We build server cabinets for colocation data centres. Their operators want each door opened by staff card and logged, so we need an electronic swing-handle lock with a card reader.

1. Volume is 10,000 a year. Factory cost is to stay under EUR 45, without the key core.
2. It fits our present door cut-out, 150 x 25 mm, in sheet 1.3 to 2.4 mm thick, with no new holes.
3. On the door it takes at most 310 mm height, 50 mm width and 40 mm depth with the handle shut. Mass is at most 600 g.
4. Its locking tongue reaches 38 mm from the cut-out's centreline, with its holding face 27 mm behind the door's outer face. The frame covers the last 12 mm. One stock item serves left and right doors.
5. The locked door resists a 1,400 N pull. The handle stands 120 N by hand, anywhere and in any direction.
6. It reads 125 kHz and 13.56 MHz cards and phones, talks to our panel over RS-485, and reports whether it is locked.
7. Supply is 12 to 24 V DC, at most 150 mA at 12 V. The handle is free within 1 s of the panel's release.
8. Without power it stays locked, and shutting the handle locks it. A knock or a magnet must not open it.
9. A key overrides it, in the sites' seven-pin small format interchangeable core: two 15 mm lobes, 9.5 mm apart, 32 mm long.
10. Its status shows from the front and from both sides along the aisle.
11. Use is indoors, 0 to 50 °C. If the housing is plastic, it is V-0.
12. It is replaced with the door open and the rack running. No screw may drop into the cabinet.
13. We mill, turn, stamp, weld, mould plastics, die-cast and powder-coat. Suppliers cover extrusions, forgings, investment castings, sintered parts, springs, rubber, plating, circuit boards and small motors.

## Design

## What the frame and the hand ask

The frame covers the tongue from 26 to 38 mm, so I take the pull at 32 mm. 1,400 N x 32 mm = 45 N·m, which tries to tip the turning shaft in its bearing. This is the hardest load in the lock.

A 120 N pull at the tip of a 142 mm lever puts 120 x 142 / 116 = 147 N on a catch 116 mm below the hinge. Sideways on the lifted lever it gives about 120 N x 142 mm x cos 34° = 14 N·m.

At 12 V and 150 mA there is 1.8 W for everything. That limit decides how the lock releases.

## A tall strip over the old cut-out

| Choice | Taken | Alternative | Why it loses |
|---|---|---|---|
| Reader's place | Above the lever | Beside it | 31 mm coil + 26.4 mm lever = 57 mm, over the 50 mm limit |
| Housing | Glass-filled nylon, 2 mm walls | Die-cast zinc, 1.5 mm | The outer skin, about 28,000 mm², would weigh 280 g against 76 g and take the lock past 600 g; metal would also screen the antennas |
| What the motor does | Frees the lever | Turns the tongue | Against a 100 N door seal at 0.2 friction, a quarter turn takes about 1 J; in 1 s that is 1 W at the shaft, too much from 1.8 W through a small gearbox |
| Release drive | Gear motor and worm | Solenoid | 5 N across a 3.1 mm gap with an 8 mm plunger needs some 1,230 ampere-turns, about 27 W in 40 mm² of copper |
| Worm | Two starts, 4 mm lead | Single thread, 1 mm lead | 3.2 turns at 100 rpm take 1.9 s |

The housing is one moulding. It carries the reader, the lever's pocket, the shaft's bearing and the channels of the release mechanism. One mould in place of several fitted parts is the main answer to the cost target.

## A hook that needs no power to lock

The folded lever lies between the pocket's walls, so it cannot turn. It cannot lift because a hook on a sliding blocker stands 2.2 mm over a tab on the lever. A spring, estimated at 5 N locked and 8 N released, holds the hook up. Ramps on the tab and hook push the blocker aside when the lever is shut, and it snaps back.

At 147 N the hook, 4.1 x 8 mm and loaded 2.1 mm above its root, sees 147 x 2.1 / 22.4 = 14 MPa. Strength therefore doesn't decide its material. Aluminium does, because it is light and not magnetic: at about 10 g, 5 N holds it against some 50 g of shock.

The motor turns the worm 0.8 of a turn, which moves the nut 3.2 mm. The nut starts 0.1 mm above the blocker and moves it 3.1 mm, 0.9 mm more than the overlap. A torsion spring round the hinge pin then swings the lever out 34 degrees. After that the motor reverses, so the lever can be shut later without power.

An outage in the middle of a release would leave the hook down until power returned, so a supercapacitor on the sensor board then runs the motor back. Its two 1 F cells in series make 0.5 F, and from 5 V down to 4 V they give 0.5 x 0.5 x (25 - 16) = 2.25 J. At 4 V the 6 V motor still makes about 67 rpm, so 0.8 of a turn takes 0.72 s and, at the lock's full 1.6 W, 1.15 J. The first charge is 0.5 x 0.5 x 25 = 6.25 J. At 0.7 W, with the motor at rest, that takes 9 s after power-up, and the controller accepts no release before.

The key reaches the same blocker by another way. Behind the core a half-round cam pushes a ledge down about 3.3 mm in a 60 degree turn.

Magnets in the lever and the blocker are to be read by Hall sensors, not in the model yet, so the lock reports "locked" only when both are home.

## 45 N·m in a nylon bearing

The 16 mm spindle has 20.9 mm of plain bore. Taking the reactions two thirds of that apart, 45,000 / 14 = 3.2 kN at each end. Five ribs on each side, at 4.2 mm pitch, carry this to the housing's side walls. They are scooped at the rear to pass the 25 mm cut-out.

The tongue is a cranked cam of hardened 4 mm steel on an 8 mm square. Its holding face lies at 27 mm. Bent-back corners lead it behind the frame.

## One stock item, two hands

A stop washer behind the bearing limits the turn to 90 degrees. Refitted a quarter turn on, it gives the same 90 degrees the other way. At 14 N·m each of its two lugs presses with 14,000 / (2 x 10.2) = 690 N on a housing stop, or 75 MPa over the 1.6 x 5.7 mm between the lug's rounded corners.

## Five screws that stay put

A rear bracket clamps the door's sheet to the housing. Any sheet from 1.3 mm holds the bracket off the housing's posts, so the screws squeeze the sheet. Each of the four screws backs its 7.5 mm thread into an 8 mm deep room, and a push-on washer keeps it there. With 2.4 mm sheet 7.4 mm of thread still grips.

The cam screw has a washer that cannot come off. A folded steel keeper holds that washer to the cam.

## Materials and processes

| Pieces | Material | Process | What it asks of the shape |
|---|---|---|---|
| Housing | PA6-GF30 V-0 | Injection mould, slides for the side windows | Draft, cored bosses, rounded inside corners |
| Bracket, back cover, retainer | PA6-GF30 V-0 | Straight-pull mould | No undercuts |
| Light pipes | Clear PC | Injection mould | Gates on hidden faces |
| Lever | Zinc | Die-cast, milled, drilled, powder-coated | Ribbed shell; only the core's seat, its lug's relief and the pin hole are cut |
| Spindle, key cam | Zinc | Die-cast; spindle tapped, grooved and drilled | Draft |
| Blocker | Aluminium A380 | Die-cast, painted | One profile, drafted from its middle |
| Stop washer | Sintered steel | Pressed, blackened | One profile along the pressing |
| Cam | Steel C45 | Blanked, formed, hardened, zinc-plated | Generous bend radii |
| Screw keeper | Stainless 304, 0.4 mm | Blanked, bent, folded at fitting | Bend radius of one thickness |
| Worm | Brass C360 | Turned from bar | Thread run out at both ends |
| Drive nut | Acetal | Injection mould | Two 135 degree teeth that don't overlap |
| Springs | Spring steel, stainless wire | Coiled | Seats at both ends; legs on the lever's spring |
| Boards | FR4 | Etched and populated | Free rings at the screws |

Bought parts are the core and key, N20 gear motor, antennas, ferrite sheet, supercapacitor, hinge pin, circlip, wave washer, O-ring, magnets, retaining ring, push-on washers, cable tie and screws. Most are catalogue parts, which avoids tooling.

## Putting it together

1. Fit the key cam into the lever, and pin the lever and its spring to the spindle.
2. Fit O-ring and wave washer, pass the spindle through the housing, and add stop washer and circlip.
3. Join worm, nut spring and nut to the motor and lay the drive in its channel.
4. Lay in the blocker with its spring and magnet, and screw down the retainer.
5. Fit antennas, light pipes, boards and back cover.
6. Put the captive screws into the bracket and the cam.
7. On site, pass the lock through the door, fit bracket and cam, plug in the harness, then insert the core.

## Check against the brief

| Target | Verdict |
|---|---|
| 10,000 a year, under EUR 45 | Not costed; every piece must be priced before release. The single housing, cast and moulded shapes, catalogue motor and one part for both hands serve it |
| Cut-out and sheet | Met. The corner posts clear the cut-out by 0.2 mm at the sides and 0.5 mm at the ends |
| 310 x 50 x 40 mm | Met: about 275 x 44.4 x 33 mm, key out |
| 600 g | Met: 527 g |
| Tongue and hands | Met: 38 mm reach, 27 mm depth, about 0.5 mm more under load from end play and tilt in the bearing |
| 1,400 N | To be tested after two changes. The spindle's circlip groove sees about 45,000 / 230 + 1,400 / 118 = 207 MPa, close to zinc's yield, and 243 MPa with the pull at the tongue's tip, both before the groove's notch; it needs steel. The cam's eye, unaided by its washer, sees 45,000 / 29 = 1,550 MPa, above C45's yield at any tough temper; it needs more section |
| 120 N on the lever | To be tested. At full lift the heel bears about 8.5 mm from the pin, so it takes 120 x 142 / 8.5 = 2 kN; the housing's stops see 75 MPa, to be compared with moist nylon's strength at 50 °C |
| Cards, phones, RS-485, report | To be tested. The program draws the boards with no component but the supercapacitor; the reader, RS-485 and Hall circuits must be designed first |
| 150 mA at 12 V | To be tested. The budget is 1.6 W / 12 V = 133 mA; the converter for 12 to 24 V isn't drawn yet |
| Free within 1 s | Missed for the first 9 s after power-up, while the supercapacitor charges and only the key opens the lock. This stays open: the buyer has to say whether that wait is allowed; if not, the return needs a store that is ready sooner. After that to be tested: 0.8 turn at 100 rpm takes 0.48 s, before starting time and load |
| Locked without power | To be tested. The spring holds the hook up; after an outage during a release the supercapacitor has 2.25 J for a return that takes 1.15 J |
| Knock and magnet | To be tested. The blocker isn't magnetic, but it carries a small sensor magnet, whose pull toward an outside magnet must be worked out against the 5 N spring |
| Key override | Met: 3.3 mm of push against 2.2 mm of overlap; the lever's seat is drawn for the core's two 15 mm lobes, 9.5 mm apart |
| Status lights | To be tested. There is one window in front and one on each side, but the LEDs are not drawn and must be placed behind them |
| 0 to 50 °C | To be tested: release, return and card reading at both ends |
| V-0 housing plastics | Met by the grade chosen, provided its V-0 listing covers the housing's 2 mm walls |
| Replacement, no loose screw | Met: five screws, all captive |

The supercapacitor is charged within the 150 mA and saves a second actuator, which would cost room and money. The zinc spindle is the first piece to change, before the pull test.

design.py (build123d, millimetres) builds the pieces and their assembly, and ends with product, the parts list, where each made piece names the folder of its shop programs. Its other words: bodies: what moves as one, the first standing still; joins: how the copies of a body hold; joints: a tree, each at 0 in the pose drawn; after: joints that move first; holds_by: the pair that keeps a setting, or hand, or load; flexible: thin and springy; stops: copies that meet at the end of a range; couples: gears, screws, belts and cables; followers: pushed along until they touch; springs: their two ends; cables: drawn only; order: each copy with the way it comes from, and how far; show: about six seconds of the product at work; stands: false if it is held, hung or bolted down; mounted: what a wall, door or bench holds; set: formed after fitting; comes_out: pulls right out; in_place: wound, tied or threaded where it sits; carries: the load of its use; yearly: how many are made in a year; spec: the ratings, loads, sizes and flows of such a product; turn: leaves its place by turning; lead: screwed in along its way; aside: pushed off its place meanwhile; tools: tool points with their payload. Part 1 of 2:

FILE: design.py
"""Electronic swing-handle lock for server cabinets. x points out of the door, y across, z up; the door's face is x = 0."""
from math import copysign, cos, radians, sin, tan

from build123d import *


# Housing
HEIGHT, WIDTH, SHOULDER, FRONT = 274.6, 44.4, 25.5, 28.5
WALL, DRAFT, FINE_DRAFT, SIDE_DRAFT, CHIN_SLOPE = 2, 1, 0.5, 1.5, 20
CORNER_R, EDGE_R = 8, 0.8
BROW_X, BROW_Z = SHOULDER - CORNER_R, 263.3  # centre of the rounded top
PAD_W, PAD_R, PAD_BEVEL, LOWER_PAD, READER_PAD = 34.2, 4.5, 36, (13, 174), 180.7
PIVOT_X, PIVOT_Z = 23, 148.3
POCKET_W, POCKET_END, POCKET_SLOPE, FLOOR = 27.4, 16.3, 15, 19
OPENING_W, OPENING, OPENING_TOP, NOTCH_W, NOTCH_Z = 22.8, (29, 64.7), 63, 10.5, 27.5
TOP_LIGHT_W, TOP_LIGHT_H, TOP_LIGHT_Z = 28.6, 2.7, 270.4
SIDE_LIGHT_W, SIDE_LIGHT_H, SIDE_LIGHT_X, SIDE_LIGHT_Z = 4.4, 13, 17.8, 259.5
READ_Z, READ_MARK, READ_WAVES = 220, 5.6, ((7.4, 3.2), (9, 4.5))  # the sunk mark on which a card is held
COIL_SIZE, COIL_BAND, ANTENNA_SIZE, FERRITE_SIZE = (31, 46), 1.75, (25, 35), (36, 51)  # 125 kHz coil, 13.56 MHz antenna and their shield
WELL_D, WELL_X, WAVE_SEAT_D, WAVE_X, TUBE_D, TUBE_END = 24.8, 13.7, 22.3, 12.1, 22.6, -10.8  # spindle bearing
BRACES, BRACE_PITCH, BRACE_T, BRACE_X, BRACE_R = 5, 4.2, 1.1, -4.5, 10  # ribs from the bearing to both side walls, scooped to clear the cut-out and the link
SEAL_D, SEAL_CORD, SEAL_SEAT_D, SEAL_SEAT = 16, 1.5, 18.5, 2  # O-ring 16 x 1.5
CUTOUT_L, CUTOUT_W, CUTOUT_Z, DOOR = 150, 25, 97.5, 1.3  # standard swing-handle cut-out, thinnest sheet
POST_D, POST_END, POST_PILOT = 6, -2.6, 2.55  # four posts fill the cut-out's corners
POSTS = [(i * (CUTOUT_W - POST_D - 0.4) / 2, CUTOUT_Z + k * (CUTOUT_L - POST_D - 1) / 2) for k in (-1, 1) for i in (-1, 1)]
BOSS_D, BOSS_PILOT, SCREW_HOLE = 4.6, 1.85, 2.5  # for 2.2 mm screws
RIB, PLAY, BLEND = 1.5, 0.2, 0.6
INSIDE_R, GROOVE_R, ROOT_R, SEAT_R = WALL / 2, 0.8, WALL / 4, 0.25  # inside corners: of walls, round the pocket, of ribs and bosses, beside motor and blocker

# Lever, about its pivot
LIFT, SWING = 34, 90
LEVER_W, LEVER_TOP_W, LEVER_WALL, HEAD_DROP, LEVER_TILT = 26.4, 19.5, 1.6, 1.4, 0.6
RIM, LEVER_EDGE, LEVER_CROWN, LEVER_UNDER = FRONT - PIVOT_X, 8, 8.8, -2
BAR_L, LEVER_L, TIP_R = 129, 142, 6
UNDERSIDE = [(-2, -13), (0, -19), (-2.8, -36), (-2.8, -47), (-0.7, -48), (-0.7, -60), (-1.7, -62), (-1.7, -BAR_L)]
BALL_R, BALL_BACK, HEEL, FORK_W, FORK_TOP, CEILING = 11.8, -5, 6, 17.7, 5.2, 6.5
HEEL_FROM, HEEL_RELIEF = 7, 0.4  # the heel bears only this far above the pin; nearer, it stands clear of the spindle
CELLS = [(-34, -16.5, 2, 4), (-51, -35.5, 2, 2.6), (-68, -52.5, 2, 2.2), (-84.5, -69.5, 1, LEVER_WALL), (-125, -112.5, 1, LEVER_WALL)]  # ends, cells across, web
CORE_DROP, CORE_FACE, BEZEL_W = 100, 10, 18.8
LOBE_D, LOBE_PITCH, CORE_L, PLUG_D = 15, 9.5, 32, 11.1  # small format interchangeable core (SFIC), 7 pins
LUG_X, LUG_Z, LUG_Y, LUG_THROW = (-13.5, -4.2), (-0.5, 2), -7.7, 2  # its control lug, on the left: 15 degrees clockwise of the control key draw it in
RELIEF_D, RELIEF_X, RELIEF_L, RELIEF_AT = 12, LUG_X[1] + 0.15, 10, (-2.2, sum(LUG_Z) / 2)  # milled into the cavity's waist for the lug
CAVITY_D, CORED_D = LOBE_D + 0.15, LOBE_D - 1.3
PLUG_DROP, CORE_BACK = CORE_DROP + LOBE_PITCH / 2, CORE_FACE - CORE_L
BARREL_W, BARREL_L, BARREL_END, CHEEK_END, STEP_R, STEP_L = 21.2, 28.6, -25.5, -9, 8.4, 2.4
TAB_W, TAB_DROP, TAB_X, TAB_GAP, TAB_ROOT = 8, 117, -15.5, 5, 114.2
MAGNET_D, MAGNET_T, MAGNET_AT = 4, 2, (5.5, -93.3)
PIN_D, PIN_L, KNURL_L, PIN_BOSS_R, EAR_BORE = 4, 25, 3.5, 3.5, 4.1

# Key and key cam
KEY_POSE, KEY_TURN, KEY_T, BLADE_Z, BOW_W, BOW = 28, 60, 2.2, (-5, 3), 20, (9, 33)
HUB_D, HUB_FLANGE_D, HUB_FLANGE_T, HUB_PROUD, LOBE_L = 9.5, 13, 1.3, 1.5, 4
PRONG_D, PRONG_L, PRONG_Y, TOOTH_R, TOOTH_ANGLE = 2.6, 8, 3.3, 8.7, 24

# Spindle, stop washer and cam
SHAFT_D, FLANGE_D, FLANGE_T, WAVE_H, WAVE_T = 16, 24, 3, 1.9, 0.9
EAR_R, EAR_Y = 4.8, (4.9, 8.6)
SQUARE, SQUARE_R, CAM_THREAD, CAM_THREAD_L = 8, 0.8, 6, 16  # standard 8 mm cam square with M6
STOP_T, STOP_R, STOP_ANGLE, SEAT_D, KEYWAY_W, KEYWAY_R = 6, 9.1, 24, 15, 3, 5.9  # four keyways drive the stop washer
CLIP_T, CLIP_GROOVE, CLIP_SLOT, CLIP_EDGE = 1, 14.3, 1.1, 1.2  # circlip DIN 471 15 x 1
CLIP_B, CLIP_LUG, CLIP_GAP, CLIP_HOLE = 2.2, 3.6, 3.3, 1.7
WASHER_D, WASHER_T = 17, 3
CAM_SCREW_L, CAM_SCREW_THREAD, CAM_SCREW_SHANK = 16, 12, 5.3  # the thread is rolled with the washer on, and is larger than its hole
KEEPER_T, KEEPER_HOLE, KEEPER_TAB_W, KEEPER_LIP, KEEPER_TABS = 0.4, 12, 4, 1.4, (-70, 70, 180)  # keeps washer and screw on the cam
KEEPER_TAIL = radians(90) * 1.5 * KEEPER_T + KEEPER_LIP  # the part of a tab that is folded under the cam
CAM_L, CAM_W, CAM_T, CAM_NECK, CAM_TIP_R = 38, 19, 4, 15, 2.5
CAM_BEND_AT, CAM_BEND_R, CAM_ANGLE, CAM_OFFSET, CAM_K = 11.5, 6, 45, 8, 0.43
KEEPER_GRIP = CAM_T + WASHER_T
CLIP_X = TUBE_END - STOP_T
CAM_X = CLIP_X - CLIP_T - CLIP_EDGE
WING_FROM, WING_TO, WING_ANGLE = (CAM_L - 8.5, CAM_W / 2), (CAM_L, 3.5), 12  # lead-in corners
COIL_WIRE, COIL_R, COIL_PITCH, COIL_TURNS, LEG_L, LEG_ANGLES = 1.2, 3.2, 1.25, 6, 11, (12, 7.5)  # lever spring

# Release mechanism
MECH_BACK, MECH_FRONT = 4.8, FLOOR - WALL
MECH_X = (MECH_BACK + MECH_FRONT) / 2
BLOCKER_W, BLOCKER_T, SPINE_T, BLOCKER_STROKE = 8, 3, 3.5, 5
HOOK_OVERLAP, HOOK_GAP, HOOK_FLAT, LEDGE_RAMP = 2.2, 0.6, 2.2, 2.2
TAIL_Z, SPRING_TOP, SPRING_SEAT, GUARD_Z, WEB_Z, ARM_Z = 18, 23, 9.5, 25.5, 27.3, 68
WEB_RISE = 1  # behind the door's face the web clears the cut-out's edge and the bracket over the whole stroke
BLOCKER_TOP = ARM_Z + BLOCKER_T + BLOCKER_STROKE + 2  # the head keeps its guide at the end of the stroke
LEDGE_X, LEDGE_Z = PIVOT_X + BARREL_END - HUB_PROUD - 0.4, PIVOT_Z - PLUG_DROP - 0.7
SPINE_X, MAGNET_BOSS = LEDGE_X - LOBE_L - SPINE_T - 0.1, 7
BLOCKER_MAGNET = SPINE_X + MAGNET_BOSS / 2, ARM_Z + BLOCKER_T - MAGNET_BOSS / 2
SPRING_D, SPRING_WIRE, NUT_SPRING_D, NUT_SPRING_WIRE = 6, 0.6, 9, 0.45
NUT_Z, NUT_L, NUT_W, NUT_LIP, NUT_STROKE = BLOCKER_TOP + 0.1, 7, 9.9, 1.2, 3.2
NUT_TOOTH, NUT_TOOTH_ANGLE, NUT_TOOTH_Z = 0.9, 135, NUT_L - 1.5
WORM_D, WORM_ROOT_D, WORM_LEAD, WORM_GROOVE, WORM_TIP, WORM_CREST_L = 7, 5, 4, 1.2, 1, 3.3
WORM_DEPTH = (WORM_D - WORM_ROOT_D) / 2
CREST_Z = WORM_TIP + WORM_DEPTH
GROOVE_Z = CREST_Z + 2.6  # where the grooves pass +x and -x: the teeth are in full mesh until the hook is clear
WORM_Z = NUT_Z + NUT_TOOTH_Z - GROOVE_Z
COLLAR_Z, COLLAR_D, COLLAR_L, SPIGOT_D, SPIGOT_L, GRUB_D, GRUB_L = 92, 9.5, 4.5, 7.8, 1.2, 2.5, 3
WORM_L = COLLAR_Z + COLLAR_L - WORM_Z
GRUB_Z = WORM_L - COLLAR_L / 2
MOTOR_W, MOTOR_H, MOTOR_GEARS, MOTOR_CAN, MOTOR_BOSS, MOTOR_BOSS_H, MOTOR_APART = 12, 10, 9, 15, 4, 0.8, 9  # N20 gear motor
MOTOR_SHAFT, MOTOR_FLAT, MOTOR_SHAFT_L = 3, 2.5, 10
MOTOR_Z, MOTOR_L = 98.6, MOTOR_GEARS + MOTOR_CAN
WORM_BORE_D, WORM_BORE_L = MOTOR_SHAFT + 0.05, WORM_Z + WORM_L + MOTOR_SHAFT_L - MOTOR_Z  # the shaft's end takes the thrust
RETAINER_W, RETAINER = 39.6, (5.5, MOTOR_Z + MOTOR_L + RIB)
RETAINER_SCREWS = [(y, z) for z in (33.5, 118) for y in (-12.8, 12.8)]

# Rear bracket
BRACKET_L, BRACKET_W, BRACKET_D, BRACKET_R = 154.4, 29, 16.5, 6
BRACKET_BACK = [(15, BRACKET_D), (92, BRACKET_D), (104, 15), (161, 15), (162.5, BRACKET_D), (180, BRACKET_D)]  # height, depth
BRACKET_X = 0.5 - DOOR  # any door lifts it off the posts, so the screws squeeze the sheet
FIXING_D, FIXING_L, FIXING_THREAD, FIXING_WAIST = 2.9, 19, 7.5, 2.1  # captive bracket screws
CATCH_D, CATCH_T = 4, 0.5  # push-on washers that grip their waists
FIXING_ROOM = POST_END - FIXING_THREAD - CATCH_T  # each screw backs right out of its post while the others hold
FIXING_X = FIXING_ROOM - WALL
PLUG_Z, PLUG_WINDOW, HARNESS_D, TIE_Z = 85, (17, 19), 3.6, 55  # for the harness plug, the bus-end switch and the cable tie

# Boards
BOARD_T, READER_X, READER_W, READER = 1.6, 21, 36.2, (182, 268.7)
READER_SCREWS = [(y, z) for z in (187, 248.5) for y in (-12.5, 12.5)]
COVER_W, COVER_Z, PILLAR_BORE = 40, 176.5, 5
SENSOR_X, SENSOR_W, SENSOR, FINGER_W, FINGER_Z = -3.5, 23, (73, 126), 6.5, 52
SENSOR_SCREWS = [(-7.5, 76.5), (7.5, 108)]
CAP_D, CAP_L, CAP_AT = 6.5, 13, (-2.5, 103)  # two supercapacitor cells in one sleeve, between the harness plug and the link
LINK_Z, WIRE_PITCH, MOTOR_PADS, COIL_PADS, CARD_PADS = (121, 187), 3.6, (8.8, 113), (-14.6, 223), (6, 204.5)  # as seen from the parts' side


def slope(degrees):
    return tan(radians(degrees))


def depth(x):
    """A sketch plane parallel to the door; its axes are y and z."""
    return Plane.YZ.offset(x)


def strip(width, z0, z1, radius=0, y=0, mode=Mode.ADD):
    """Sketches an upright rectangle; a radius of half the width makes it a slot."""
    with Locations((y, (z0 + z1) / 2)):
        if radius == width / 2:
            SlotOverall(z1 - z0, width, rotation=90, mode=mode)
        elif radius:
            RectangleRounded(width, z1 - z0, radius, mode=mode)
        else:
            Rectangle(width, z1 - z0, mode=mode)


def discs(diameter, places, mode=Mode.ADD):
    with Locations(*places):
        Circle(diameter / 2, mode=mode)


def sector(radius, middle, angle):
    """Sketches a slice of a disc about the origin; middle is measured anticlockwise from straight up."""
    a, b, c = (Vector(0, radius).rotate(Axis.Z, middle + k * angle / 2) for k in (-1, 0, 1))
    add(Face(Wire([Edge.make_line((0, 0), a), Edge.make_three_point_arc(a, b, c), Edge.make_line(c, (0, 0))])))


def outline(*corners):
    add(Face(Wire.make_polygon(corners if sum(a[0] * b[1] - a[1] * b[0] for a, b in zip(corners, corners[1:] + corners[:1])) > 0 else corners[::-1])))


def edges_at(part, x):
    return part.edges().filter_by_position(Axis.X, x - 0.01, x + 0.01)


def shell(inset=0):
    """The housing's outer form; with an inset, the room so far inside it."""
    back, front, r = -inset, SHOULDER - inset, CORNER_R - inset
    with BuildPart() as form:
        for x in (back, front):
            with BuildSketch(depth(x)) as section:
                strip(WIDTH - 2 * inset - 2 * x * slope(SIDE_DRAFT), x * slope(CHIN_SLOPE) + inset / cos(radians(CHIN_SLOPE)), BROW_Z + r + (BROW_X - x) * slope(DRAFT))
                fillet(section.vertices().group_by(Axis.Y)[0], r)
        loft(ruled=True)
        fillet(form.faces().sort_by(Axis.X)[-1].edges().sort_by(Axis.Z)[-1], r)
        fillet(form.faces().sort_by(Axis.X)[-1].edges().sort_by(Axis.Z)[0], INSIDE_R if inset else EDGE_R)
        # Two bevelled pads; the reader's runs over the top to the door
        root, rise = front - 1, FRONT - SHOULDER + 1
        grow = rise * slope(PAD_BEVEL) - inset * slope((90 - PAD_BEVEL) / 2)
        with BuildSketch(depth(root)):
            strip(PAD_W + 2 * grow, LOWER_PAD[0] - grow, LOWER_PAD[1] + grow, PAD_R + grow)
        extrude(amount=rise - 0.6 * inset, taper=PAD_BEVEL)
        with BuildPart(mode=Mode.PRIVATE) as pad:
            with BuildSketch(depth(root)):
                strip(PAD_W + 2 * grow, READER_PAD - grow, HEIGHT + 20, PAD_R + grow)
            extrude(amount=rise, taper=PAD_BEVEL)
            if inset:
                fillet(pad.edges().group_by(Axis.X)[-1], INSIDE_R)
            split(bisect_by=Plane.XY.offset(BROW_Z), keep=Keep.BOTTOM)
            brow = Axis((BROW_X, 0, BROW_Z), (0, -1, 0))
            end = pad.faces().sort_by(Axis.Z)[-1]
            revolve(end, brow, 90 - DRAFT)
            extrude(end.rotate(brow, 90 - DRAFT), amount=SHOULDER)
            split(bisect_by=depth(back))
        add(pad.part)
    return form.part


def pocket(offset=0):
    """The lever's pocket with the spindle's well; with an offset, the wall round them."""
    width = POCKET_W + 2 * offset
    with BuildPart() as room:
        for x in (FRONT, FLOOR - offset):
            half = width / 2 - (FRONT - x) * slope(DRAFT)
            with BuildSketch(depth(x)) as section:
                strip(2 * half, POCKET_END - offset + (FRONT - x) * slope(POCKET_SLOPE), PIVOT_Z)
                fillet(section.vertices().group_by(Axis.Y)[0], 1 + offset)
                with Locations((0, PIVOT_Z)):
                    sector(half, 0, 180)
        loft(ruled=True)
        if not offset:
            fillet(room.edges().group_by(Axis.X)[0], BLEND)
        with BuildSketch(depth(FLOOR - offset)):
            discs(WELL_D + 2 * offset, [(0, PIVOT_Z)])
        extrude(amount=WELL_X - FLOOR - 1.3 * offset, taper=DRAFT)
    return room.part


def top_window(play=0):
    with BuildPart() as window:
        with BuildSketch(depth(BROW_X)), Locations((0, TOP_LIGHT_Z)):
            SlotOverall(TOP_LIGHT_W - play, TOP_LIGHT_H - play)
        extrude(amount=FRONT - BROW_X, taper=DRAFT)
    return window.part


def side_window(side, reach=3):
    with BuildPart() as window:
        with BuildSketch(Plane((SIDE_LIGHT_X, side * (WIDTH / 2 - WALL - 1), SIDE_LIGHT_Z), (1, 0, 0), (0, side, 0))):
            SlotOverall(SIDE_LIGHT_H, SIDE_LIGHT_W, rotation=90)
        extrude(amount=reach, taper=-DRAFT)
    return window.part

def make_housing():
    under = MECH_FRONT - MECH_BACK
    with BuildPart() as housing:
        add(shell())
        add(shell(WALL), mode=Mode.SUBTRACT)
        add(pocket(WALL).split(depth(SHOULDER + 0.5), Keep.BOTTOM))
        groove = housing.edges(Select.NEW).sort_by(Axis.X)[-1].center().X
        fillet(edges_at(housing, groove).filter_by_position(Axis.Z, 0, LOWER_PAD[1] + 1), GROOVE_R)
        # Spindle bearing with its ribs and its two stops
        with BuildSketch(depth(TUBE_END)):
            discs(TUBE_D, [(0, PIVOT_Z)])
        extrude(amount=WELL_X - WALL - TUBE_END, taper=-FINE_DRAFT)
        fillet(housing.edges(Select.NEW), INSIDE_R)
        with BuildPart():
            with BuildSketch(depth(BRACE_X)), Locations((0, PIVOT_Z)), GridLocations(0, BRACE_PITCH, 1, BRACES):
                Rectangle(WIDTH - 3, BRACE_T)
            extrude(amount=SHOULDER - 0.1 - BRACE_X, taper=-FINE_DRAFT)
            add(rearward(BRACE_X, 0, PIVOT_Z) * Solid.make_torus(TUBE_D / 2 - PLAY + BRACE_R, BRACE_R), mode=Mode.SUBTRACT)
        fillet(housing.edges(Select.NEW).filter_by_position(Axis.X, WELL_X - 2 * WALL, FRONT), ROOT_R)
        with BuildSketch(rearward(TUBE_END, 0, PIVOT_Z)):
            for turn in (0, 180):
                sector(TUBE_D / 2 - 0.1, turn + 90, 180 - SWING - STOP_ANGLE)
        extrude(amount=STOP_T - 0.3, taper=FINE_DRAFT)
        with BuildSketch(rearward(TUBE_END, 0, PIVOT_Z)):
            Circle(STOP_R + PLAY)
        extrude(amount=STOP_T, taper=-FINE_DRAFT, mode=Mode.SUBTRACT)
        # Posts for the bracket, tied to the side walls
        for y, z in POSTS:
            root, tie = (MECH_FRONT + 1, MECH_BACK) if z < CUTOUT_Z else (SHOULDER, 0.5)
            with BuildPart():
                with BuildSketch(depth(POST_END)):
                    discs(POST_D, [(y, z)])
                extrude(amount=root - POST_END, taper=-FINE_DRAFT)
                with BuildSketch(depth(tie)):
                    strip(WIDTH / 2 - 1.5 - abs(y), z - 0.5, z + 0.5, y=(y + (WIDTH / 2 - 1.5) * y / abs(y)) / 2)
                extrude(amount=SHOULDER - 0.1 - tie, taper=-FINE_DRAFT)
            fillet(housing.edges(Select.NEW).filter_by_position(Axis.X, tie + 1, FRONT), ROOT_R)
        chamfer(edges_at(housing, POST_END).filter_by(GeomType.CIRCLE), 0.5)
        # Channels for the blocker's tail and spring, for the nut and for the motor
        guide = BLOCKER_W + 0.5
        with BuildPart():
            with BuildSketch(depth(MECH_BACK)):
                strip(guide + 3 * RIB, SPRING_SEAT - 1.3, GUARD_Z + RIB)
                strip(SPRING_D + 0.6, SPRING_SEAT, TAIL_Z, BLEND, mode=Mode.SUBTRACT)
                strip(guide, TAIL_Z - BLOCKER_STROKE - 1, NOTCH_Z + 1, BLEND, mode=Mode.SUBTRACT)
            extrude(amount=SHOULDER - MECH_BACK, taper=-FINE_DRAFT)
            with BuildSketch(depth(MECH_X + SPRING_D / 2 + PLAY)):
                strip(RIB, SPRING_SEAT - 1, TAIL_Z - BLOCKER_STROKE - 1.2)
            extrude(amount=SHOULDER - MECH_FRONT + 2, taper=-DRAFT)
            split(bisect_by=Plane(Pos(0, 0, WALL / 2) * Rot(0, -CHIN_SLOPE, 0)))
        guard = PIVOT_X + TAB_X + TAB_GAP + 0.1  # this rib stops the blocker, and hides its shoulder from a wire
        with BuildSketch(depth(guard)):
            strip(guide + RIB, GUARD_Z + 0.05, GUARD_Z + RIB - 0.1)
        extrude(amount=MECH_FRONT + 1 - guard, taper=-FINE_DRAFT)
        with BuildSketch(depth(MECH_BACK)):
            strip(MOTOR_H + 0.4 + 2 * RIB, OPENING_TOP + 1, RETAINER[1])
            discs(BOSS_D, RETAINER_SCREWS)
        extrude(amount=under + 1, taper=-FINE_DRAFT)
        fillet(housing.edges(Select.NEW), ROOT_R)
        for width, z0, z1, radius in ((guide, OPENING_TOP, BLOCKER_TOP, SEAT_R), (MOTOR_H + 0.4, BLOCKER_TOP - BLOCKER_STROKE - PLAY, MOTOR_Z - RIB, BLEND),
                                      (MOTOR_H + 0.4, MOTOR_Z - PLAY, MOTOR_Z + MOTOR_L + PLAY, SEAT_R)):
            with BuildPart(mode=Mode.SUBTRACT) as channel:
                with BuildSketch(depth(MECH_BACK)):
                    strip(width, z0, z1)
                extrude(amount=under, taper=FINE_DRAFT)
                fillet(channel.edges().filter_by_position(Axis.X, MECH_X - 1, FRONT), radius)
        with BuildSketch(depth(MECH_BACK)):
            strip(MOTOR_BOSS + 1.5, COLLAR_Z, RETAINER[1] + 1)
        extrude(amount=(under + SPRING_D) / 2 + PLAY, taper=FINE_DRAFT, mode=Mode.SUBTRACT)
        with BuildSketch(depth(MECH_BACK)):
            strip(3, MOTOR_Z + MOTOR_L - 1, RETAINER[1] + 1)  # for the motor's terminals
        extrude(amount=under - 1, taper=FINE_DRAFT, mode=Mode.SUBTRACT)
        with BuildSketch(depth(READER_X)):
            discs(BOSS_D, READER_SCREWS)
        extrude(amount=FRONT - 1 - READER_X, taper=-DRAFT)
        fillet(housing.edges(Select.NEW), ROOT_R)
        with BuildSketch(depth(FRONT - WALL - 0.5)), Locations((0, READ_Z)):  # places both antennas
            RectangleRounded(*(size - 2 * COIL_BAND - PLAY for size in COIL_SIZE), 3.2)
            RectangleRounded(*(size + PLAY for size in ANTENNA_SIZE), 2, mode=Mode.SUBTRACT)
        extrude(amount=1)
        # Pocket, opening for the lever's barrel, bore, and seats of seal and wave washer
        add(pocket(), mode=Mode.SUBTRACT)
        with BuildSketch(depth(FLOOR)):
            strip(OPENING_W, *OPENING, OPENING_W / 2)
            strip(NOTCH_W, NOTCH_Z, OPENING_TOP, 2)
            strip(OPENING_W, OPENING_TOP, PIVOT_Z, mode=Mode.SUBTRACT)
        extrude(amount=-WALL, mode=Mode.SUBTRACT)
        for diameter, floor in ((SHAFT_D + PLAY, TUBE_END), (SEAL_SEAT_D, WAVE_X - SEAL_SEAT), (WAVE_SEAT_D, WAVE_X)):
            with BuildSketch(depth(WELL_X)):
                discs(diameter, [(0, PIVOT_Z)])
            extrude(amount=floor - WELL_X, taper=FINE_DRAFT, mode=Mode.SUBTRACT)
        # Pilot holes, cored down to the wall
        for pilot, places, mouth, end in ((POST_PILOT, POSTS[:2], POST_END, MECH_FRONT), (POST_PILOT, POSTS[2:], POST_END, SHOULDER - 1),
                                          (BOSS_PILOT, RETAINER_SCREWS, MECH_BACK, MECH_FRONT - 1), (BOSS_PILOT, READER_SCREWS, READER_X, FRONT - WALL)):
            with BuildSketch(depth(mouth)):
                discs(pilot, places)
            extrude(amount=end - mouth, taper=FINE_DRAFT + 0.1, mode=Mode.SUBTRACT)
        add([top_window(), side_window(-1), side_window(1)], mode=Mode.SUBTRACT)
        with BuildSketch(depth(FRONT).shift_origin((FRONT, 0, READ_Z))):
            RectangleRounded(READ_MARK + 0.6, READ_MARK + 0.2, 0.9)
            RectangleRounded(READ_MARK - 0.6, READ_MARK - 1, 0.3, mode=Mode.SUBTRACT)
            for span, rise in READ_WAVES:
                for k in (-1, 1):
                    SlotArc(Edge.make_three_point_arc((-span / 2, k * rise), (0, k * (rise + 0.8)), (span / 2, k * rise)), 0.6)
        extrude(amount=-0.3, mode=Mode.SUBTRACT)
    return housing.part


def tab_gap(reach=TAB_W + 1):
    """The gap in front of the tab, where the hook stands."""
    with BuildPart() as gap:
        with BuildSketch(Plane.XZ.offset(TAB_W / 2 + 0.5)):
            strip(TAB_GAP, -TAB_DROP - 4, -TAB_ROOT - 0.1, 0.5, y=TAB_X + TAB_GAP / 2)
        extrude(amount=-reach, taper=-FINE_DRAFT)
    return gap.part


def lobes(diameter):
    discs(diameter, [(0, LOBE_PITCH / 2), (0, -LOBE_PITCH / 2)])


TILT = Pos(RIM, 0, POCKET_END - PIVOT_Z) * Rot(0, -LEVER_TILT, 0) * Pos(-RIM, 0, PIVOT_Z - POCKET_END)  # the bar falls toward its head


def make_lever(machined=True):
    half, top, rear = LEVER_W / 2, LEVER_TOP_W / 2, min(x for x, _ in UNDERSIDE)
    lifted = Plane(Rot(0, LIFT, 0) * Plane.YZ.location)  # parallel to the door when the lever is out
    core = lambda x: depth(x).shift_origin((x, 0, -CORE_DROP))
    plug = lambda x: depth(x).shift_origin((x, 0, -PLUG_DROP))
    with BuildPart() as bar:
        # Crowned bar with a round head
        with BuildSketch(Plane.XY.offset(-HEAD_DROP)) as section:
            with BuildLine():
                foot = half - (RIM - rear) * slope(DRAFT)
                Polyline((LEVER_EDGE, top), (RIM, half), (rear, foot), (rear, -foot), (RIM, -half), (LEVER_EDGE, -top))
                ThreePointArc((LEVER_EDGE, -top), (LEVER_CROWN, 0), (LEVER_EDGE, top))
            make_face()
        extrude(amount=HEAD_DROP - LEVER_L)
        revolve(section.sketch.split(Plane.ZX), Axis((0, 0, -HEAD_DROP), (1, 0, 0)), 180)
        # Finger tip, which lies on the housing's rim
        with BuildSketch(Plane.XZ):
            outline((rear, 2.2 - BAR_L), (RIM, -BAR_L), (RIM, -LEVER_L), (rear, -LEVER_L))
        extrude(amount=half + 1, both=True, mode=Mode.SUBTRACT)
        with BuildSketch(depth(RIM)):
            strip(LEVER_W + 2, -LEVER_L - 1, -BAR_L)
            strip(LEVER_TOP_W, 0.1 - LEVER_L, 0, TIP_R, mode=Mode.SUBTRACT)
        extrude(amount=LEVER_CROWN - RIM + 0.2, taper=-2 * DRAFT, mode=Mode.SUBTRACT)
        with BuildPart(mode=Mode.SUBTRACT) as cells:
            with BuildSketch(depth(rear)):
                for z0, z1, count, web in CELLS:
                    pitch = (LEVER_W - web) / count
                    for k in range(count):
                        strip(pitch - web, z0, z1, 3, y=(k - (count - 1) / 2) * pitch)
            extrude(amount=CEILING - rear, taper=2.5 * DRAFT)
            chamfer(cells.edges().group_by(Axis.X)[-1], 1.6)
    with BuildPart() as lever:
        add(TILT * bar.part)
        with BuildSketch(Plane.XZ):
            outline((LEVER_UNDER, half), *UNDERSIDE, (rear - 3, -BAR_L), (rear - 3, half))
            Circle(PIN_BOSS_R, mode=Mode.SUBTRACT)  # leaves a wall round the pin
        extrude(amount=half + 1, both=True, mode=Mode.SUBTRACT)
        # Ball round the pin, the heel that ends the lift, and room to turn over the housing's rim
        add(Solid.make_sphere(BALL_R, Plane.YZ).split(depth(BALL_BACK)).split(depth(LEVER_UNDER), Keep.BOTTOM))
        split(bisect_by=lifted.offset(-HEEL))
        with BuildSketch(lifted.offset(-HEEL)):
            strip(LEVER_W, -BALL_R, HEEL_FROM)
        extrude(amount=HEEL_RELIEF, mode=Mode.SUBTRACT)
        with BuildSketch(lifted.offset(RIM + 0.5)):
            strip(LEVER_W + 4, -LEVER_W, 0)
            Circle(half + 0.15, mode=Mode.SUBTRACT)
        extrude(amount=-RIM - HEEL, mode=Mode.SUBTRACT)
        # Room for the spindle's ears and the spring
        with BuildPart(mode=Mode.SUBTRACT):
            with BuildSketch(depth(BALL_BACK)):
                strip(FORK_W, -EAR_R - 0.4, half)
                strip(FORK_W - 4, CELLS[0][1] + RIB, 0)
            extrude(amount=FORK_TOP - BALL_BACK, taper=1.5 * DRAFT)
            split(bisect_by=Plane(Rot(0, LIFT + 1, 0) * Pos(0, 0, EAR_R + 0.3)), keep=Keep.BOTTOM)
        # Barrel for the core, with the locking tab under it
        root = CEILING + 0.3
        with BuildSketch(core(root)):
            SlotOverall(BARREL_L, BARREL_W, rotation=90)
        extrude(amount=BARREL_END - root, taper=DRAFT)
        with BuildSketch(core(0)):
            Rectangle(BARREL_W + 1, LOBE_PITCH - 2.5)
        extrude(amount=CHEEK_END, taper=DRAFT)
        with BuildSketch(plug(BARREL_END)):
            sector(BARREL_W, 180, 150)
            Circle(STEP_R, mode=Mode.SUBTRACT)
        extrude(amount=STEP_L, taper=DRAFT, mode=Mode.SUBTRACT)
        with BuildSketch(depth(root)):
            strip(TAB_W + PLAY, -TAB_DROP - (root - TAB_X) * slope(DRAFT), -PLUG_DROP, 0.9)
        extrude(amount=BARREL_END - root, taper=DRAFT)
        with BuildSketch(Plane.XZ):
            outline((TAB_X - 0.8, -TAB_DROP - 0.1), (CORE_BACK, -TAB_ROOT - 0.4), (BARREL_END, 1.8 - TAB_ROOT), (BARREL_END, -TAB_DROP - 1), (TAB_X - 0.8, -TAB_DROP - 1))
        extrude(amount=BARREL_W, both=True, mode=Mode.SUBTRACT)
        with BuildSketch(core(CEILING + 1)):
            SlotOverall(BEZEL_W + LOBE_PITCH, BEZEL_W, rotation=90)
        extrude(amount=CORE_FACE - CEILING - 1, taper=8)
        with BuildSketch(core(CORE_FACE)):
            SlotOverall(LOBE_D + 1 + LOBE_PITCH, LOBE_D + 1, rotation=90)
        extrude(amount=-1.6, taper=4 * DRAFT, mode=Mode.SUBTRACT)
        for z in (LOBE_PITCH / 2, -LOBE_PITCH / 2):  # SFIC cavity: cored, then milled
            with BuildSketch(core(CORE_BACK)):
                discs(CAVITY_D if machined else CORED_D, [(0, z)])
            extrude(amount=CORE_L, taper=0 if machined else -DRAFT, mode=Mode.SUBTRACT)
        # Seat of the key cam, whose tooth ends the key's turn
        with BuildSketch(plug(CORE_BACK)):
            Circle(HUB_FLANGE_D / 2 + PLAY)
            sector(TOOTH_R + PLAY, 0, KEY_TURN + TOOTH_ANGLE)
        extrude(amount=-HUB_FLANGE_T - PLAY, taper=1.5 * DRAFT, mode=Mode.SUBTRACT)
        with BuildSketch(plug(CORE_BACK)):
            Circle(HUB_D / 2 + PLAY)
        extrude(amount=BARREL_END - CORE_BACK, taper=1.5 * DRAFT, mode=Mode.SUBTRACT)
        with BuildSketch(depth(BARREL_END)):
            discs(MAGNET_D + 0.1, [MAGNET_AT])
        extrude(amount=MAGNET_T, mode=Mode.SUBTRACT)
        add(tab_gap(), mode=Mode.SUBTRACT)
        if machined:
            with BuildSketch(core(RELIEF_X)):
                discs(RELIEF_D, [RELIEF_AT])
            extrude(amount=-RELIEF_L, mode=Mode.SUBTRACT)
            Cylinder(PIN_D / 2, LEVER_W + 2, rotation=(90, 0, 0), mode=Mode.SUBTRACT)
    return lever.part


SPINDLE_END = CAM_X - CAM_T + PLAY - PIVOT_X


def keyed_seat(play=0):
    with BuildSketch() as seat:
        Circle((SEAT_D + play) / 2)
        with PolarLocations(KEYWAY_R + play / 2, 4, start_angle=45):
            RectangleRounded(SEAT_D / 2, KEYWAY_W - play, 0.5, align=(Align.MIN, Align.CENTER), mode=Mode.SUBTRACT)
    return seat.sketch


def make_spindle(machined=True):
    """About the lever's pivot."""
    back, step, shoulder = -HEEL - FLANGE_T, TUBE_END + PLAY - PIVOT_X, CAM_X - PIVOT_X
    with BuildPart() as spindle:
        with BuildSketch(depth(-HEEL)):
            Circle(FLANGE_D / 2)
        extrude(amount=-FLANGE_T, taper=DRAFT)
        with BuildSketch(depth(back)):
            Circle(SHAFT_D / 2)
        extrude(amount=step - back, taper=FINE_DRAFT)
        fillet(spindle.edges().filter_by_position(Axis.X, back - 0.01, back + 0.01), 0.4)
        with BuildSketch(depth(step)):
            add(keyed_seat())
        extrude(amount=shoulder - step, taper=FINE_DRAFT)
        with BuildSketch(depth(shoulder)):
            RectangleRounded(SQUARE, SQUARE, SQUARE_R)
        extrude(amount=SPINDLE_END - shoulder, taper=FINE_DRAFT)
        with BuildPart():
            with BuildSketch(depth(-HEEL)):
                for side in (-1, 1):
                    strip(EAR_Y[1] - EAR_Y[0], -EAR_R - 1, EAR_R + 1, y=side * sum(EAR_Y) / 2)
            extrude(amount=HEEL + EAR_R + 1, taper=DRAFT)
            with BuildSketch(Plane.XZ):
                foot = EAR_R + HEEL * slope(2 * DRAFT)
                Circle(EAR_R)
                outline((-HEEL, -foot), (0, -EAR_R), (0, EAR_R), (-HEEL, foot))
            extrude(amount=FLANGE_D / 2, both=True, mode=Mode.INTERSECT)
        fillet(spindle.edges().filter_by(GeomType.LINE).filter_by_position(Axis.X, -HEEL - 0.01, 0.01 - HEEL), 0.4)
        with BuildSketch(depth(-HEEL)):
            Circle(EAR_Y[0] - 0.6)
        extrude(amount=SPINDLE_END + CAM_THREAD_L + 7 + HEEL, taper=1.5 * DRAFT, mode=Mode.SUBTRACT)  # cored
        with BuildSketch(depth(SPINDLE_END)):
            Circle(CAM_THREAD / 2 - 0.7)
        extrude(amount=CAM_THREAD_L, taper=1.5 * DRAFT, mode=Mode.SUBTRACT)
        if machined:
            add(rearward(shoulder + CLIP_EDGE + CLIP_SLOT) * ring(SHAFT_D, CLIP_GROOVE, CLIP_SLOT), mode=Mode.SUBTRACT)
            with Locations(Plane((SPINDLE_END, 0, 0), z_dir=(-1, 0, 0))):
                Hole(CAM_THREAD / 2, CAM_THREAD_L)
                Hole(CAM_THREAD / 2 - 0.5, CAM_THREAD_L + 2)
            Cylinder(EAR_BORE / 2, FLANGE_D, rotation=(90, 0, 0), mode=Mode.SUBTRACT)
    return spindle.part


def make_stop_washer():
    """Refitted a quarter turn on, it changes the hand."""
    with BuildPart() as washer:
        with BuildSketch() as flat:
            Circle(STOP_R)
            for turn in (0, 180):
                sector(TUBE_D / 2, turn - SWING / 2, STOP_ANGLE)
            fillet(flat.vertices(), 0.3)
            add(keyed_seat(PLAY), mode=Mode.SUBTRACT)
        extrude(amount=STOP_T)
    return washer.part


CAM_RAMP = (CAM_OFFSET - (2 * CAM_BEND_R + CAM_T) * (1 - cos(radians(CAM_ANGLE)))) / sin(radians(CAM_ANGLE))
CAM_TONGUE_AT = CAM_BEND_AT + (2 * CAM_BEND_R + CAM_T) * sin(radians(CAM_ANGLE)) + CAM_RAMP * cos(radians(CAM_ANGLE))


def cam_outline(length):
    half = CAM_W / 2
    with BuildSketch() as flat:
        Circle(half)
        outline((0, -CAM_NECK / 2), (half - 4, -CAM_NECK / 2), (CAM_BEND_AT, -half), (length, -half), (length, half), (CAM_BEND_AT, half), (half - 4, CAM_NECK / 2), (0, CAM_NECK / 2))
        fillet([corner for corner in flat.vertices() if corner.X > 0], CAM_TIP_R)
        RectangleRounded(SQUARE + 0.1, SQUARE + 0.1, SQUARE_R, mode=Mode.SUBTRACT)
    return flat.sketch


def cam_form():
    """A strip, larger than the cam, with its crank and its lead-in corners."""
    half, end, line = CAM_W / 2 + 1, CAM_L + 1, Vector(WING_TO) - Vector(WING_FROM)
    with BuildPart() as tongue:
        with BuildSketch(Plane((*WING_FROM, CAM_OFFSET), line.rotate(Axis.Z, 90), line)) as bent:
            rise = half * slope(WING_ANGLE)
            outline((-CAM_W, 0), (0, 0), (half, rise), (half, rise + CAM_T / cos(radians(WING_ANGLE))), (-CAM_T * slope(WING_ANGLE / 2), CAM_T), (-CAM_W, CAM_T))
            fillet(bent.vertices().sort_by(Axis.X)[2:4], CAM_BEND_R + CAM_T)
        extrude(amount=CAM_W, both=True)
        with BuildSketch():
            outline((CAM_TONGUE_AT, 0), (end, 0), (end, half), (CAM_TONGUE_AT, half))
        extrude(amount=CAM_W, mode=Mode.INTERSECT)
        mirror(about=Plane.ZX)
    with BuildPart() as form:
        with BuildSketch():
            Rectangle(2 * CAM_BEND_AT, 2 * half)
        extrude(amount=CAM_T)
        first = Axis((CAM_BEND_AT, 0, CAM_T + CAM_BEND_R), (0, -1, 0))
        edge = form.faces().sort_by(Axis.X)[-1]
        revolve(edge, first, CAM_ANGLE)
        extrude(edge.rotate(first, CAM_ANGLE), amount=CAM_RAMP)
        revolve(tongue.faces().sort_by(Axis.X)[0], Axis((CAM_TONGUE_AT, 0, CAM_OFFSET - CAM_BEND_R), (0, -1, 0)), CAM_ANGLE)
        add(tongue.part)
    return form.part


def make_cam():
    """Lies on z = 0 and points to +x; it is cranked toward +z, away from the door."""
    with BuildPart() as cam:
        add(cam_form())
        extrude(cam_outline(CAM_L), amount=CAM_W, mode=Mode.INTERSECT)
    return cam.part

def keeper_outline(reach):
    with BuildSketch() as flat:
        Circle(WASHER_D / 2)
        for angle in KEEPER_TABS:
            Rectangle(reach, KEEPER_TAB_W, angle, align=(Align.MIN, Align.CENTER))
        Circle(KEEPER_HOLE / 2, mode=Mode.SUBTRACT)
        fillet([corner for corner in flat.vertices() if abs(Vector(corner).length - WASHER_D / 2) < 0.01], KEEPER_T)
    return flat.sketch


def make_keeper(folded=True):
    """A ring on the cam washer, clear of the screw's head, with its tabs folded round the cam's hub: the undone screw stays on the cam.."""
    hub, top = CAM_W / 2, KEEPER_GRIP + KEEPER_T
    under, end = (0, -KEEPER_T) if folded else (-CAM_T, KEEPER_T - KEEPER_TAIL)
    with BuildPart() as keeper:
        with BuildSketch(Plane.XY.offset(KEEPER_GRIP)):
            add(keeper_outline(hub))
        extrude(amount=KEEPER_T)
        for angle in KEEPER_TABS:
            with BuildSketch(Plane.XZ.rotated((0, 0, angle))):
                strip(CAM_W + 4 * KEEPER_T, under - KEEPER_T, top, 2 * KEEPER_T)
                strip(CAM_W + 2 * KEEPER_T, under, KEEPER_GRIP, KEEPER_T, mode=Mode.SUBTRACT)
                strip(hub, end, top, y=1.5 * hub - KEEPER_LIP, mode=Mode.INTERSECT)
            extrude(amount=KEEPER_TAB_W / 2, both=True)
    return keeper.part


def make_key_cam():
    """About the plug's axis, at rest."""
    seat, end = -HUB_FLANGE_T - PLAY, BARREL_END - CORE_BACK - HUB_PROUD
    with BuildPart() as cam:
        with BuildSketch(depth(seat)):
            Circle(HUB_FLANGE_D / 2)
            sector(TOOTH_R, KEY_TURN / 2, TOOTH_ANGLE)
        extrude(amount=HUB_FLANGE_T)
        with BuildSketch(depth(seat)):
            Circle(HUB_D / 2)
        extrude(amount=end - seat)
        with BuildSketch(depth(end)):
            sector(HUB_D / 2, 0, 180)
        extrude(amount=-LOBE_L, taper=DRAFT)
        with BuildSketch(depth(-PLAY)):
            discs(PRONG_D, [(-PRONG_Y, 0), (PRONG_Y, 0)])
        extrude(amount=PRONG_L, taper=DRAFT)
    return cam.part


def blocker_profile():
    """The locked blocker from the side: hook under the barrel, ledge under the key cam, boss for the magnet, head under the nut."""
    back, front, tab = MECH_BACK + 0.15, MECH_FRONT - 0.15, PIVOT_X + TAB_X
    hook, stem, top = tab + HOOK_GAP, tab + TAB_GAP - 0.3, PIVOT_Z - TAB_DROP + HOOK_OVERLAP
    spine, web, arm, seat = SPINE_X + SPINE_T, WEB_Z + BLOCKER_T, ARM_Z + BLOCKER_T, SPRING_D / 2 + PLAY
    return [(back, TAIL_Z), (MECH_X - seat, TAIL_Z), (MECH_X - seat, SPRING_TOP), (MECH_X + seat, SPRING_TOP), (MECH_X + seat, TAIL_Z), (front, TAIL_Z),
            (front, GUARD_Z), (stem, GUARD_Z), (stem, top - 1.8), (hook + HOOK_FLAT, top), (hook, top), (hook, web), (back, web), (0, web + WEB_RISE),
            (LEDGE_X, web + WEB_RISE), (LEDGE_X, LEDGE_Z - LEDGE_RAMP), (LEDGE_X - LEDGE_RAMP, LEDGE_Z), (spine, LEDGE_Z),
            (spine, arm - MAGNET_BOSS), (SPINE_X + MAGNET_BOSS, arm - MAGNET_BOSS), (SPINE_X + MAGNET_BOSS, ARM_Z),
            (front, ARM_Z), (front, BLOCKER_TOP), (back, BLOCKER_TOP), (back, arm), (SPINE_X, arm),
            (SPINE_X, WEB_Z + WEB_RISE), (0, WEB_Z + WEB_RISE), (MECH_BACK - WALL, WEB_Z), (back, WEB_Z)]


def make_blocker():
    with BuildPart() as blocker:
        with BuildSketch(Plane.XZ) as profile:
            outline(*blocker_profile())
            fillet(profile.vertices(), 0.4)
            strip(WORM_D, ARM_Z + BLOCKER_T, BLOCKER_TOP - 2.5, 1, y=MECH_X, mode=Mode.SUBTRACT)
        extrude(amount=BLOCKER_W / 2, both=True, taper=SIDE_DRAFT)
        with BuildSketch(Plane.XZ.offset(MAGNET_T - BLOCKER_W / 2)):
            discs(MAGNET_D + 0.1, [BLOCKER_MAGNET])
        extrude(amount=-MAGNET_T, taper=-2 * DRAFT, mode=Mode.SUBTRACT)
    return blocker.part


def helix(inner, outer, low, high, angle):
    """A band that climbs at the worm's lead, from +x."""
    with BuildPart() as band:
        with BuildSketch(Plane.XZ):
            strip(outer - inner, low, high, y=(inner + outer) / 2)
        sweep(path=Edge.make_helix(WORM_LEAD, WORM_LEAD * angle / 360, WORM_D / 2), is_frenet=True)
    return band.part


def nut_teeth(height=NUT_TOOTH):
    tooth = helix(WORM_ROOT_D / 2 + PLAY, WORM_D / 2 + 0.6, -NUT_TOOTH / 2, height - NUT_TOOTH / 2, NUT_TOOTH_ANGLE)
    return [Pos(0, 0, NUT_TOOTH_Z - WORM_LEAD * NUT_TOOTH_ANGLE / 720) * Rot(0, 0, turn - NUT_TOOTH_ANGLE / 2) * tooth for turn in (0, 180)]


def make_nut():
    """Two helical teeth face each other and bear the stalled motor."""
    with BuildPart() as nut:
        with BuildSketch():
            RectangleRounded(MECH_FRONT - MECH_BACK - 0.3, NUT_W, 1.5)
        extrude(amount=NUT_L + NUT_LIP, taper=FINE_DRAFT)
        with BuildSketch(Plane.XY.offset(NUT_L)):
            Circle(NUT_SPRING_D / 2 + 0.15)
            Rectangle(WORM_D - 1, NUT_W)
        extrude(amount=NUT_LIP, mode=Mode.SUBTRACT)
        with BuildSketch():
            Circle(WORM_D / 2 + PLAY)
        extrude(amount=NUT_L, taper=FINE_DRAFT, mode=Mode.SUBTRACT)
        add(nut_teeth())
    return nut.part


def make_worm():
    """A short, greased square thread of two starts, chamfered to the root at both ends."""
    root, crest, collar = WORM_ROOT_D / 2, CREST_Z + WORM_CREST_L, WORM_L - COLLAR_L
    groove = helix(root + 0.02, WORM_D / 2 + 0.5, -WORM_GROOVE / 2, WORM_GROOVE / 2, 360)
    with BuildPart() as worm:
        with BuildSketch(Plane.XZ):
            outline((0, 0), (root - 0.4, 0), (root, 0.4), (root, WORM_TIP), (WORM_D / 2, CREST_Z), (WORM_D / 2, crest), (root, crest + WORM_DEPTH), (root, collar - SPIGOT_L),
                    (SPIGOT_D / 2, collar - SPIGOT_L), (SPIGOT_D / 2, collar), (COLLAR_D / 2, collar), (COLLAR_D / 2, WORM_L), (0, WORM_L))
        revolve(axis=Axis.Z)
        for step in range(-3, 2):
            add(Pos(0, 0, GROOVE_Z + step * WORM_LEAD / 2) * groove, mode=Mode.SUBTRACT)
        with Locations((0, 0, WORM_L)):
            Hole(WORM_BORE_D / 2, WORM_BORE_L)
        with BuildSketch(Plane.XZ):
            discs(GRUB_D, [(0, GRUB_Z)])
        extrude(amount=COLLAR_D, mode=Mode.SUBTRACT)
    return worm.part


def make_retainer():
    """Shuts the mechanism's channels."""
    back = MECH_BACK - WALL
    with BuildPart() as plate:
        with BuildSketch(depth(MECH_BACK)):
            strip(RETAINER_W, *RETAINER, CORNER_R - WALL)
        extrude(amount=PLAY - MECH_BACK, taper=FINE_DRAFT)
        with BuildSketch(depth(back)):
            strip(RETAINER_W - 2 * RIB, RETAINER[0] + RIB, RETAINER[1] - RIB, CORNER_R - WALL - RIB)
        extrude(amount=-back, taper=-DRAFT, mode=Mode.SUBTRACT)
        with BuildSketch(depth(SENSOR_X)):
            discs(BOSS_D, SENSOR_SCREWS)
        extrude(amount=back - SENSOR_X, taper=-DRAFT)
        fillet(plate.edges().filter_by_position(Axis.X, back - 0.01, back + 0.01), BLEND)
        with BuildSketch(depth(MECH_BACK)):
            strip(SPRING_D - 3, SPRING_SEAT + 0.4, TAIL_Z - BLOCKER_STROKE - 1.2)  # keeps the spring on its seat
        extrude(amount=MECH_X - SPRING_D / 2 - PLAY - MECH_BACK, taper=DRAFT)
        with BuildSketch(depth(MECH_BACK)):
            strip(OPENING_W, OPENING[0] + 1.5, OPENING[1] - 1, OPENING_W / 2)
            strip(BLOCKER_W + 0.5, WEB_Z - BLOCKER_STROKE, ARM_Z + BLOCKER_T + 0.5)
            discs(POST_D + 0.6, POSTS[:2])
            discs(SCREW_HOLE, RETAINER_SCREWS)
        extrude(amount=-WALL, mode=Mode.SUBTRACT)
        with BuildSketch(depth(SENSOR_X)):
            discs(BOSS_PILOT, SENSOR_SCREWS)
        extrude(amount=MECH_BACK - SENSOR_X, taper=FINE_DRAFT / 2, mode=Mode.SUBTRACT)
    return plate.part


def make_back_cover():
    """Its four pillars clamp the reader board."""
    board = READER_X - BOARD_T
    with BuildPart() as cover:
        with BuildSketch(depth(PLAY)):
            top = BROW_Z + CORNER_R - WALL
            strip(COVER_W, COVER_Z, top, 1)
            strip(PAD_W - 3, top - 3, HEIGHT - WALL - 0.3, 1)
        extrude(amount=WALL, taper=SIDE_DRAFT)
        with BuildSketch(depth(board)):
            discs(PILLAR_BORE + 2.4, READER_SCREWS)
        extrude(amount=WALL - board, taper=-FINE_DRAFT)
        fillet([edge for edge in cover.edges(Select.NEW) if edge.center().X < 2 * WALL], BLEND)
        with BuildSketch(depth(board - RIB)):
            discs(PILLAR_BORE, READER_SCREWS)
        extrude(amount=RIB - board, taper=-FINE_DRAFT, mode=Mode.SUBTRACT)
        with BuildSketch(depth(board)):
            discs(SCREW_HOLE, READER_SCREWS)
        extrude(amount=-RIB, mode=Mode.SUBTRACT)
    return cover.part


def bracket_form(inset=0):
    with BuildPart() as form:
        for z, deep in BRACKET_BACK:
            with BuildSketch(Plane.XY.offset(z)) as section:
                wide, narrow = (BRACKET_W / 2 - inset + (x - BRACKET_X) * slope(DRAFT) for x in (0, inset - deep))
                outline((0, wide), (inset - deep, narrow), (inset - deep, -narrow), (0, -wide))
                fillet(section.vertices().group_by(Axis.X)[0], BRACKET_R - inset)
        loft(ruled=True)
        with BuildSketch(depth(BRACKET_X)):
            strip(2 * BRACKET_W, CUTOUT_Z - BRACKET_L / 2 + inset, CUTOUT_Z + BRACKET_L / 2 - inset)
        extrude(amount=-20, taper=1.5 * DRAFT, mode=Mode.INTERSECT)
    return form.part


def make_bracket():
    """Its rim clamps the door's sheet against the housing. Its four screws stay in it when they are undone."""
    with BuildPart() as bracket:
        add(bracket_form())
        with BuildPart(mode=Mode.SUBTRACT):
            add(bracket_form(WALL))
            with BuildSketch(depth(POST_END)):
                discs(POST_D + 3.6, POSTS)
            extrude(amount=-BRACKET_D, taper=-FINE_DRAFT, mode=Mode.SUBTRACT)
        # Wells for the screws, rooms for their threads, the bearing's hole, the harness plug's window and its tie's slots
        with BuildSketch(depth(FIXING_X)):
            discs(POST_D + 0.2, POSTS)
        extrude(amount=-BRACKET_D, taper=-FINE_DRAFT, mode=Mode.SUBTRACT)
        with BuildSketch(depth(FIXING_X)):
            discs(FIXING_D + 2 * PLAY, POSTS)
        extrude(amount=WALL, mode=Mode.SUBTRACT)
        with BuildSketch(depth(POST_END)):
            for y, z in POSTS:  # drawn out toward the end walls, to core the corners
                SlotCenterPoint((y, z + copysign(0.6, z - CUTOUT_Z)), (y, z), CATCH_D + 3 * PLAY)
        extrude(amount=FIXING_ROOM - POST_END, taper=FINE_DRAFT, mode=Mode.SUBTRACT)
        with BuildSketch(depth(POST_END)):
            discs(TUBE_D + 0.8, [(0, PIVOT_Z)])
            strip(PLUG_WINDOW[0], PLUG_Z - PLUG_WINDOW[1] / 2, PLUG_Z + PLUG_WINDOW[1] / 2, 1)
            for side in (-1, 1):
                strip(2, TIE_Z - 1.8, TIE_Z + 1.8, 0.4, y=side * (HARNESS_D / 2 + 1.3))
        extrude(amount=-BRACKET_D, taper=-DRAFT, mode=Mode.SUBTRACT)
    return bracket.part


def make_top_pipe():
    """Its rear facet turns the light forward; its lip lies in front of the board."""
    lip = READER_X + 0.1
    with BuildPart() as pipe:
        add(top_window(PLAY).split(depth(lip)))
        with BuildSketch(Plane.XZ):
            discs(2 * (FRONT - BROW_X), [(BROW_X, BROW_Z)])
        extrude(amount=PAD_W, both=True, mode=Mode.INTERSECT)
        extrude(pipe.faces().sort_by(Axis.X)[0], amount=4.2, taper=DRAFT)
        split(bisect_by=Plane((READER_X - BOARD_T - 1.1, 0, TOP_LIGHT_Z), z_dir=(1, 0, -1)))
        with BuildSketch(depth(lip)):
            strip(TOP_LIGHT_W - 4, READER[1] - 1.8, TOP_LIGHT_Z)
        extrude(amount=RIB + 0.3, taper=DRAFT)
    return pipe.part


def make_side_pipe():
    """Stands on z = 0, the lens up; the board's edge lies behind its flange."""
    with BuildPart() as pipe:
        with BuildSketch():
            SlotOverall(SIDE_LIGHT_H + 2.6, SIDE_LIGHT_W + 2.6, rotation=90)
        extrude(amount=1.4, taper=DRAFT)
        with BuildSketch(Plane.XY.offset(1.4)):
            SlotOverall(SIDE_LIGHT_H - PLAY, SIDE_LIGHT_W - PLAY, rotation=90)
        extrude(amount=1.5, taper=DRAFT)
        fillet(pipe.edges().group_by(Axis.Z)[-1], 0.5)
    return pipe.part


READER_OUTLINE = [(-READER_W / 2, READER[0]), (READER_W / 2, READER[0]), (READER_W / 2, READER[1] - 3), (READER_W / 2 - 3, READER[1]), (3 - READER_W / 2, READER[1]), (-READER_W / 2, READER[1] - 3)]
SENSOR_OUTLINE = [(-SENSOR_W / 2, FINGER_Z), (FINGER_W - SENSOR_W / 2, FINGER_Z), (FINGER_W - SENSOR_W / 2, SENSOR[0] - 1), (FINGER_W + 1 - SENSOR_W / 2, SENSOR[0]),
                  (SENSOR_W / 2, SENSOR[0]), (SENSOR_W / 2, SENSOR[1]), (-SENSOR_W / 2, SENSOR[1])]


def board(corners, screws):
    """Seen from its parts' side, which faces away from the front."""
    with BuildPart() as bare:
        with BuildSketch():
            outline(*corners)
            discs(SCREW_HOLE, [(-y, z) for y, z in screws], Mode.SUBTRACT)
        extrude(amount=BOARD_T)
    return bare.part


def make_reader_board():
    return board(READER_OUTLINE, READER_SCREWS)


def make_sensor_board():
    return board(SENSOR_OUTLINE, SENSOR_SCREWS)


COIL_WRAP = 360 * COIL_TURNS + 180 - sum(LEG_ANGLES) - LIFT
COIL_H = COIL_PITCH * COIL_WRAP / 360
COIL_END = Vector(COIL_R, 0, COIL_H).rotate(Axis.Z, COIL_WRAP)
LEG_TIPS = Vector(COIL_R, -LEG_L, 0), Vector(COIL_R, LEG_L, COIL_H).rotate(Axis.Z, COIL_WRAP)
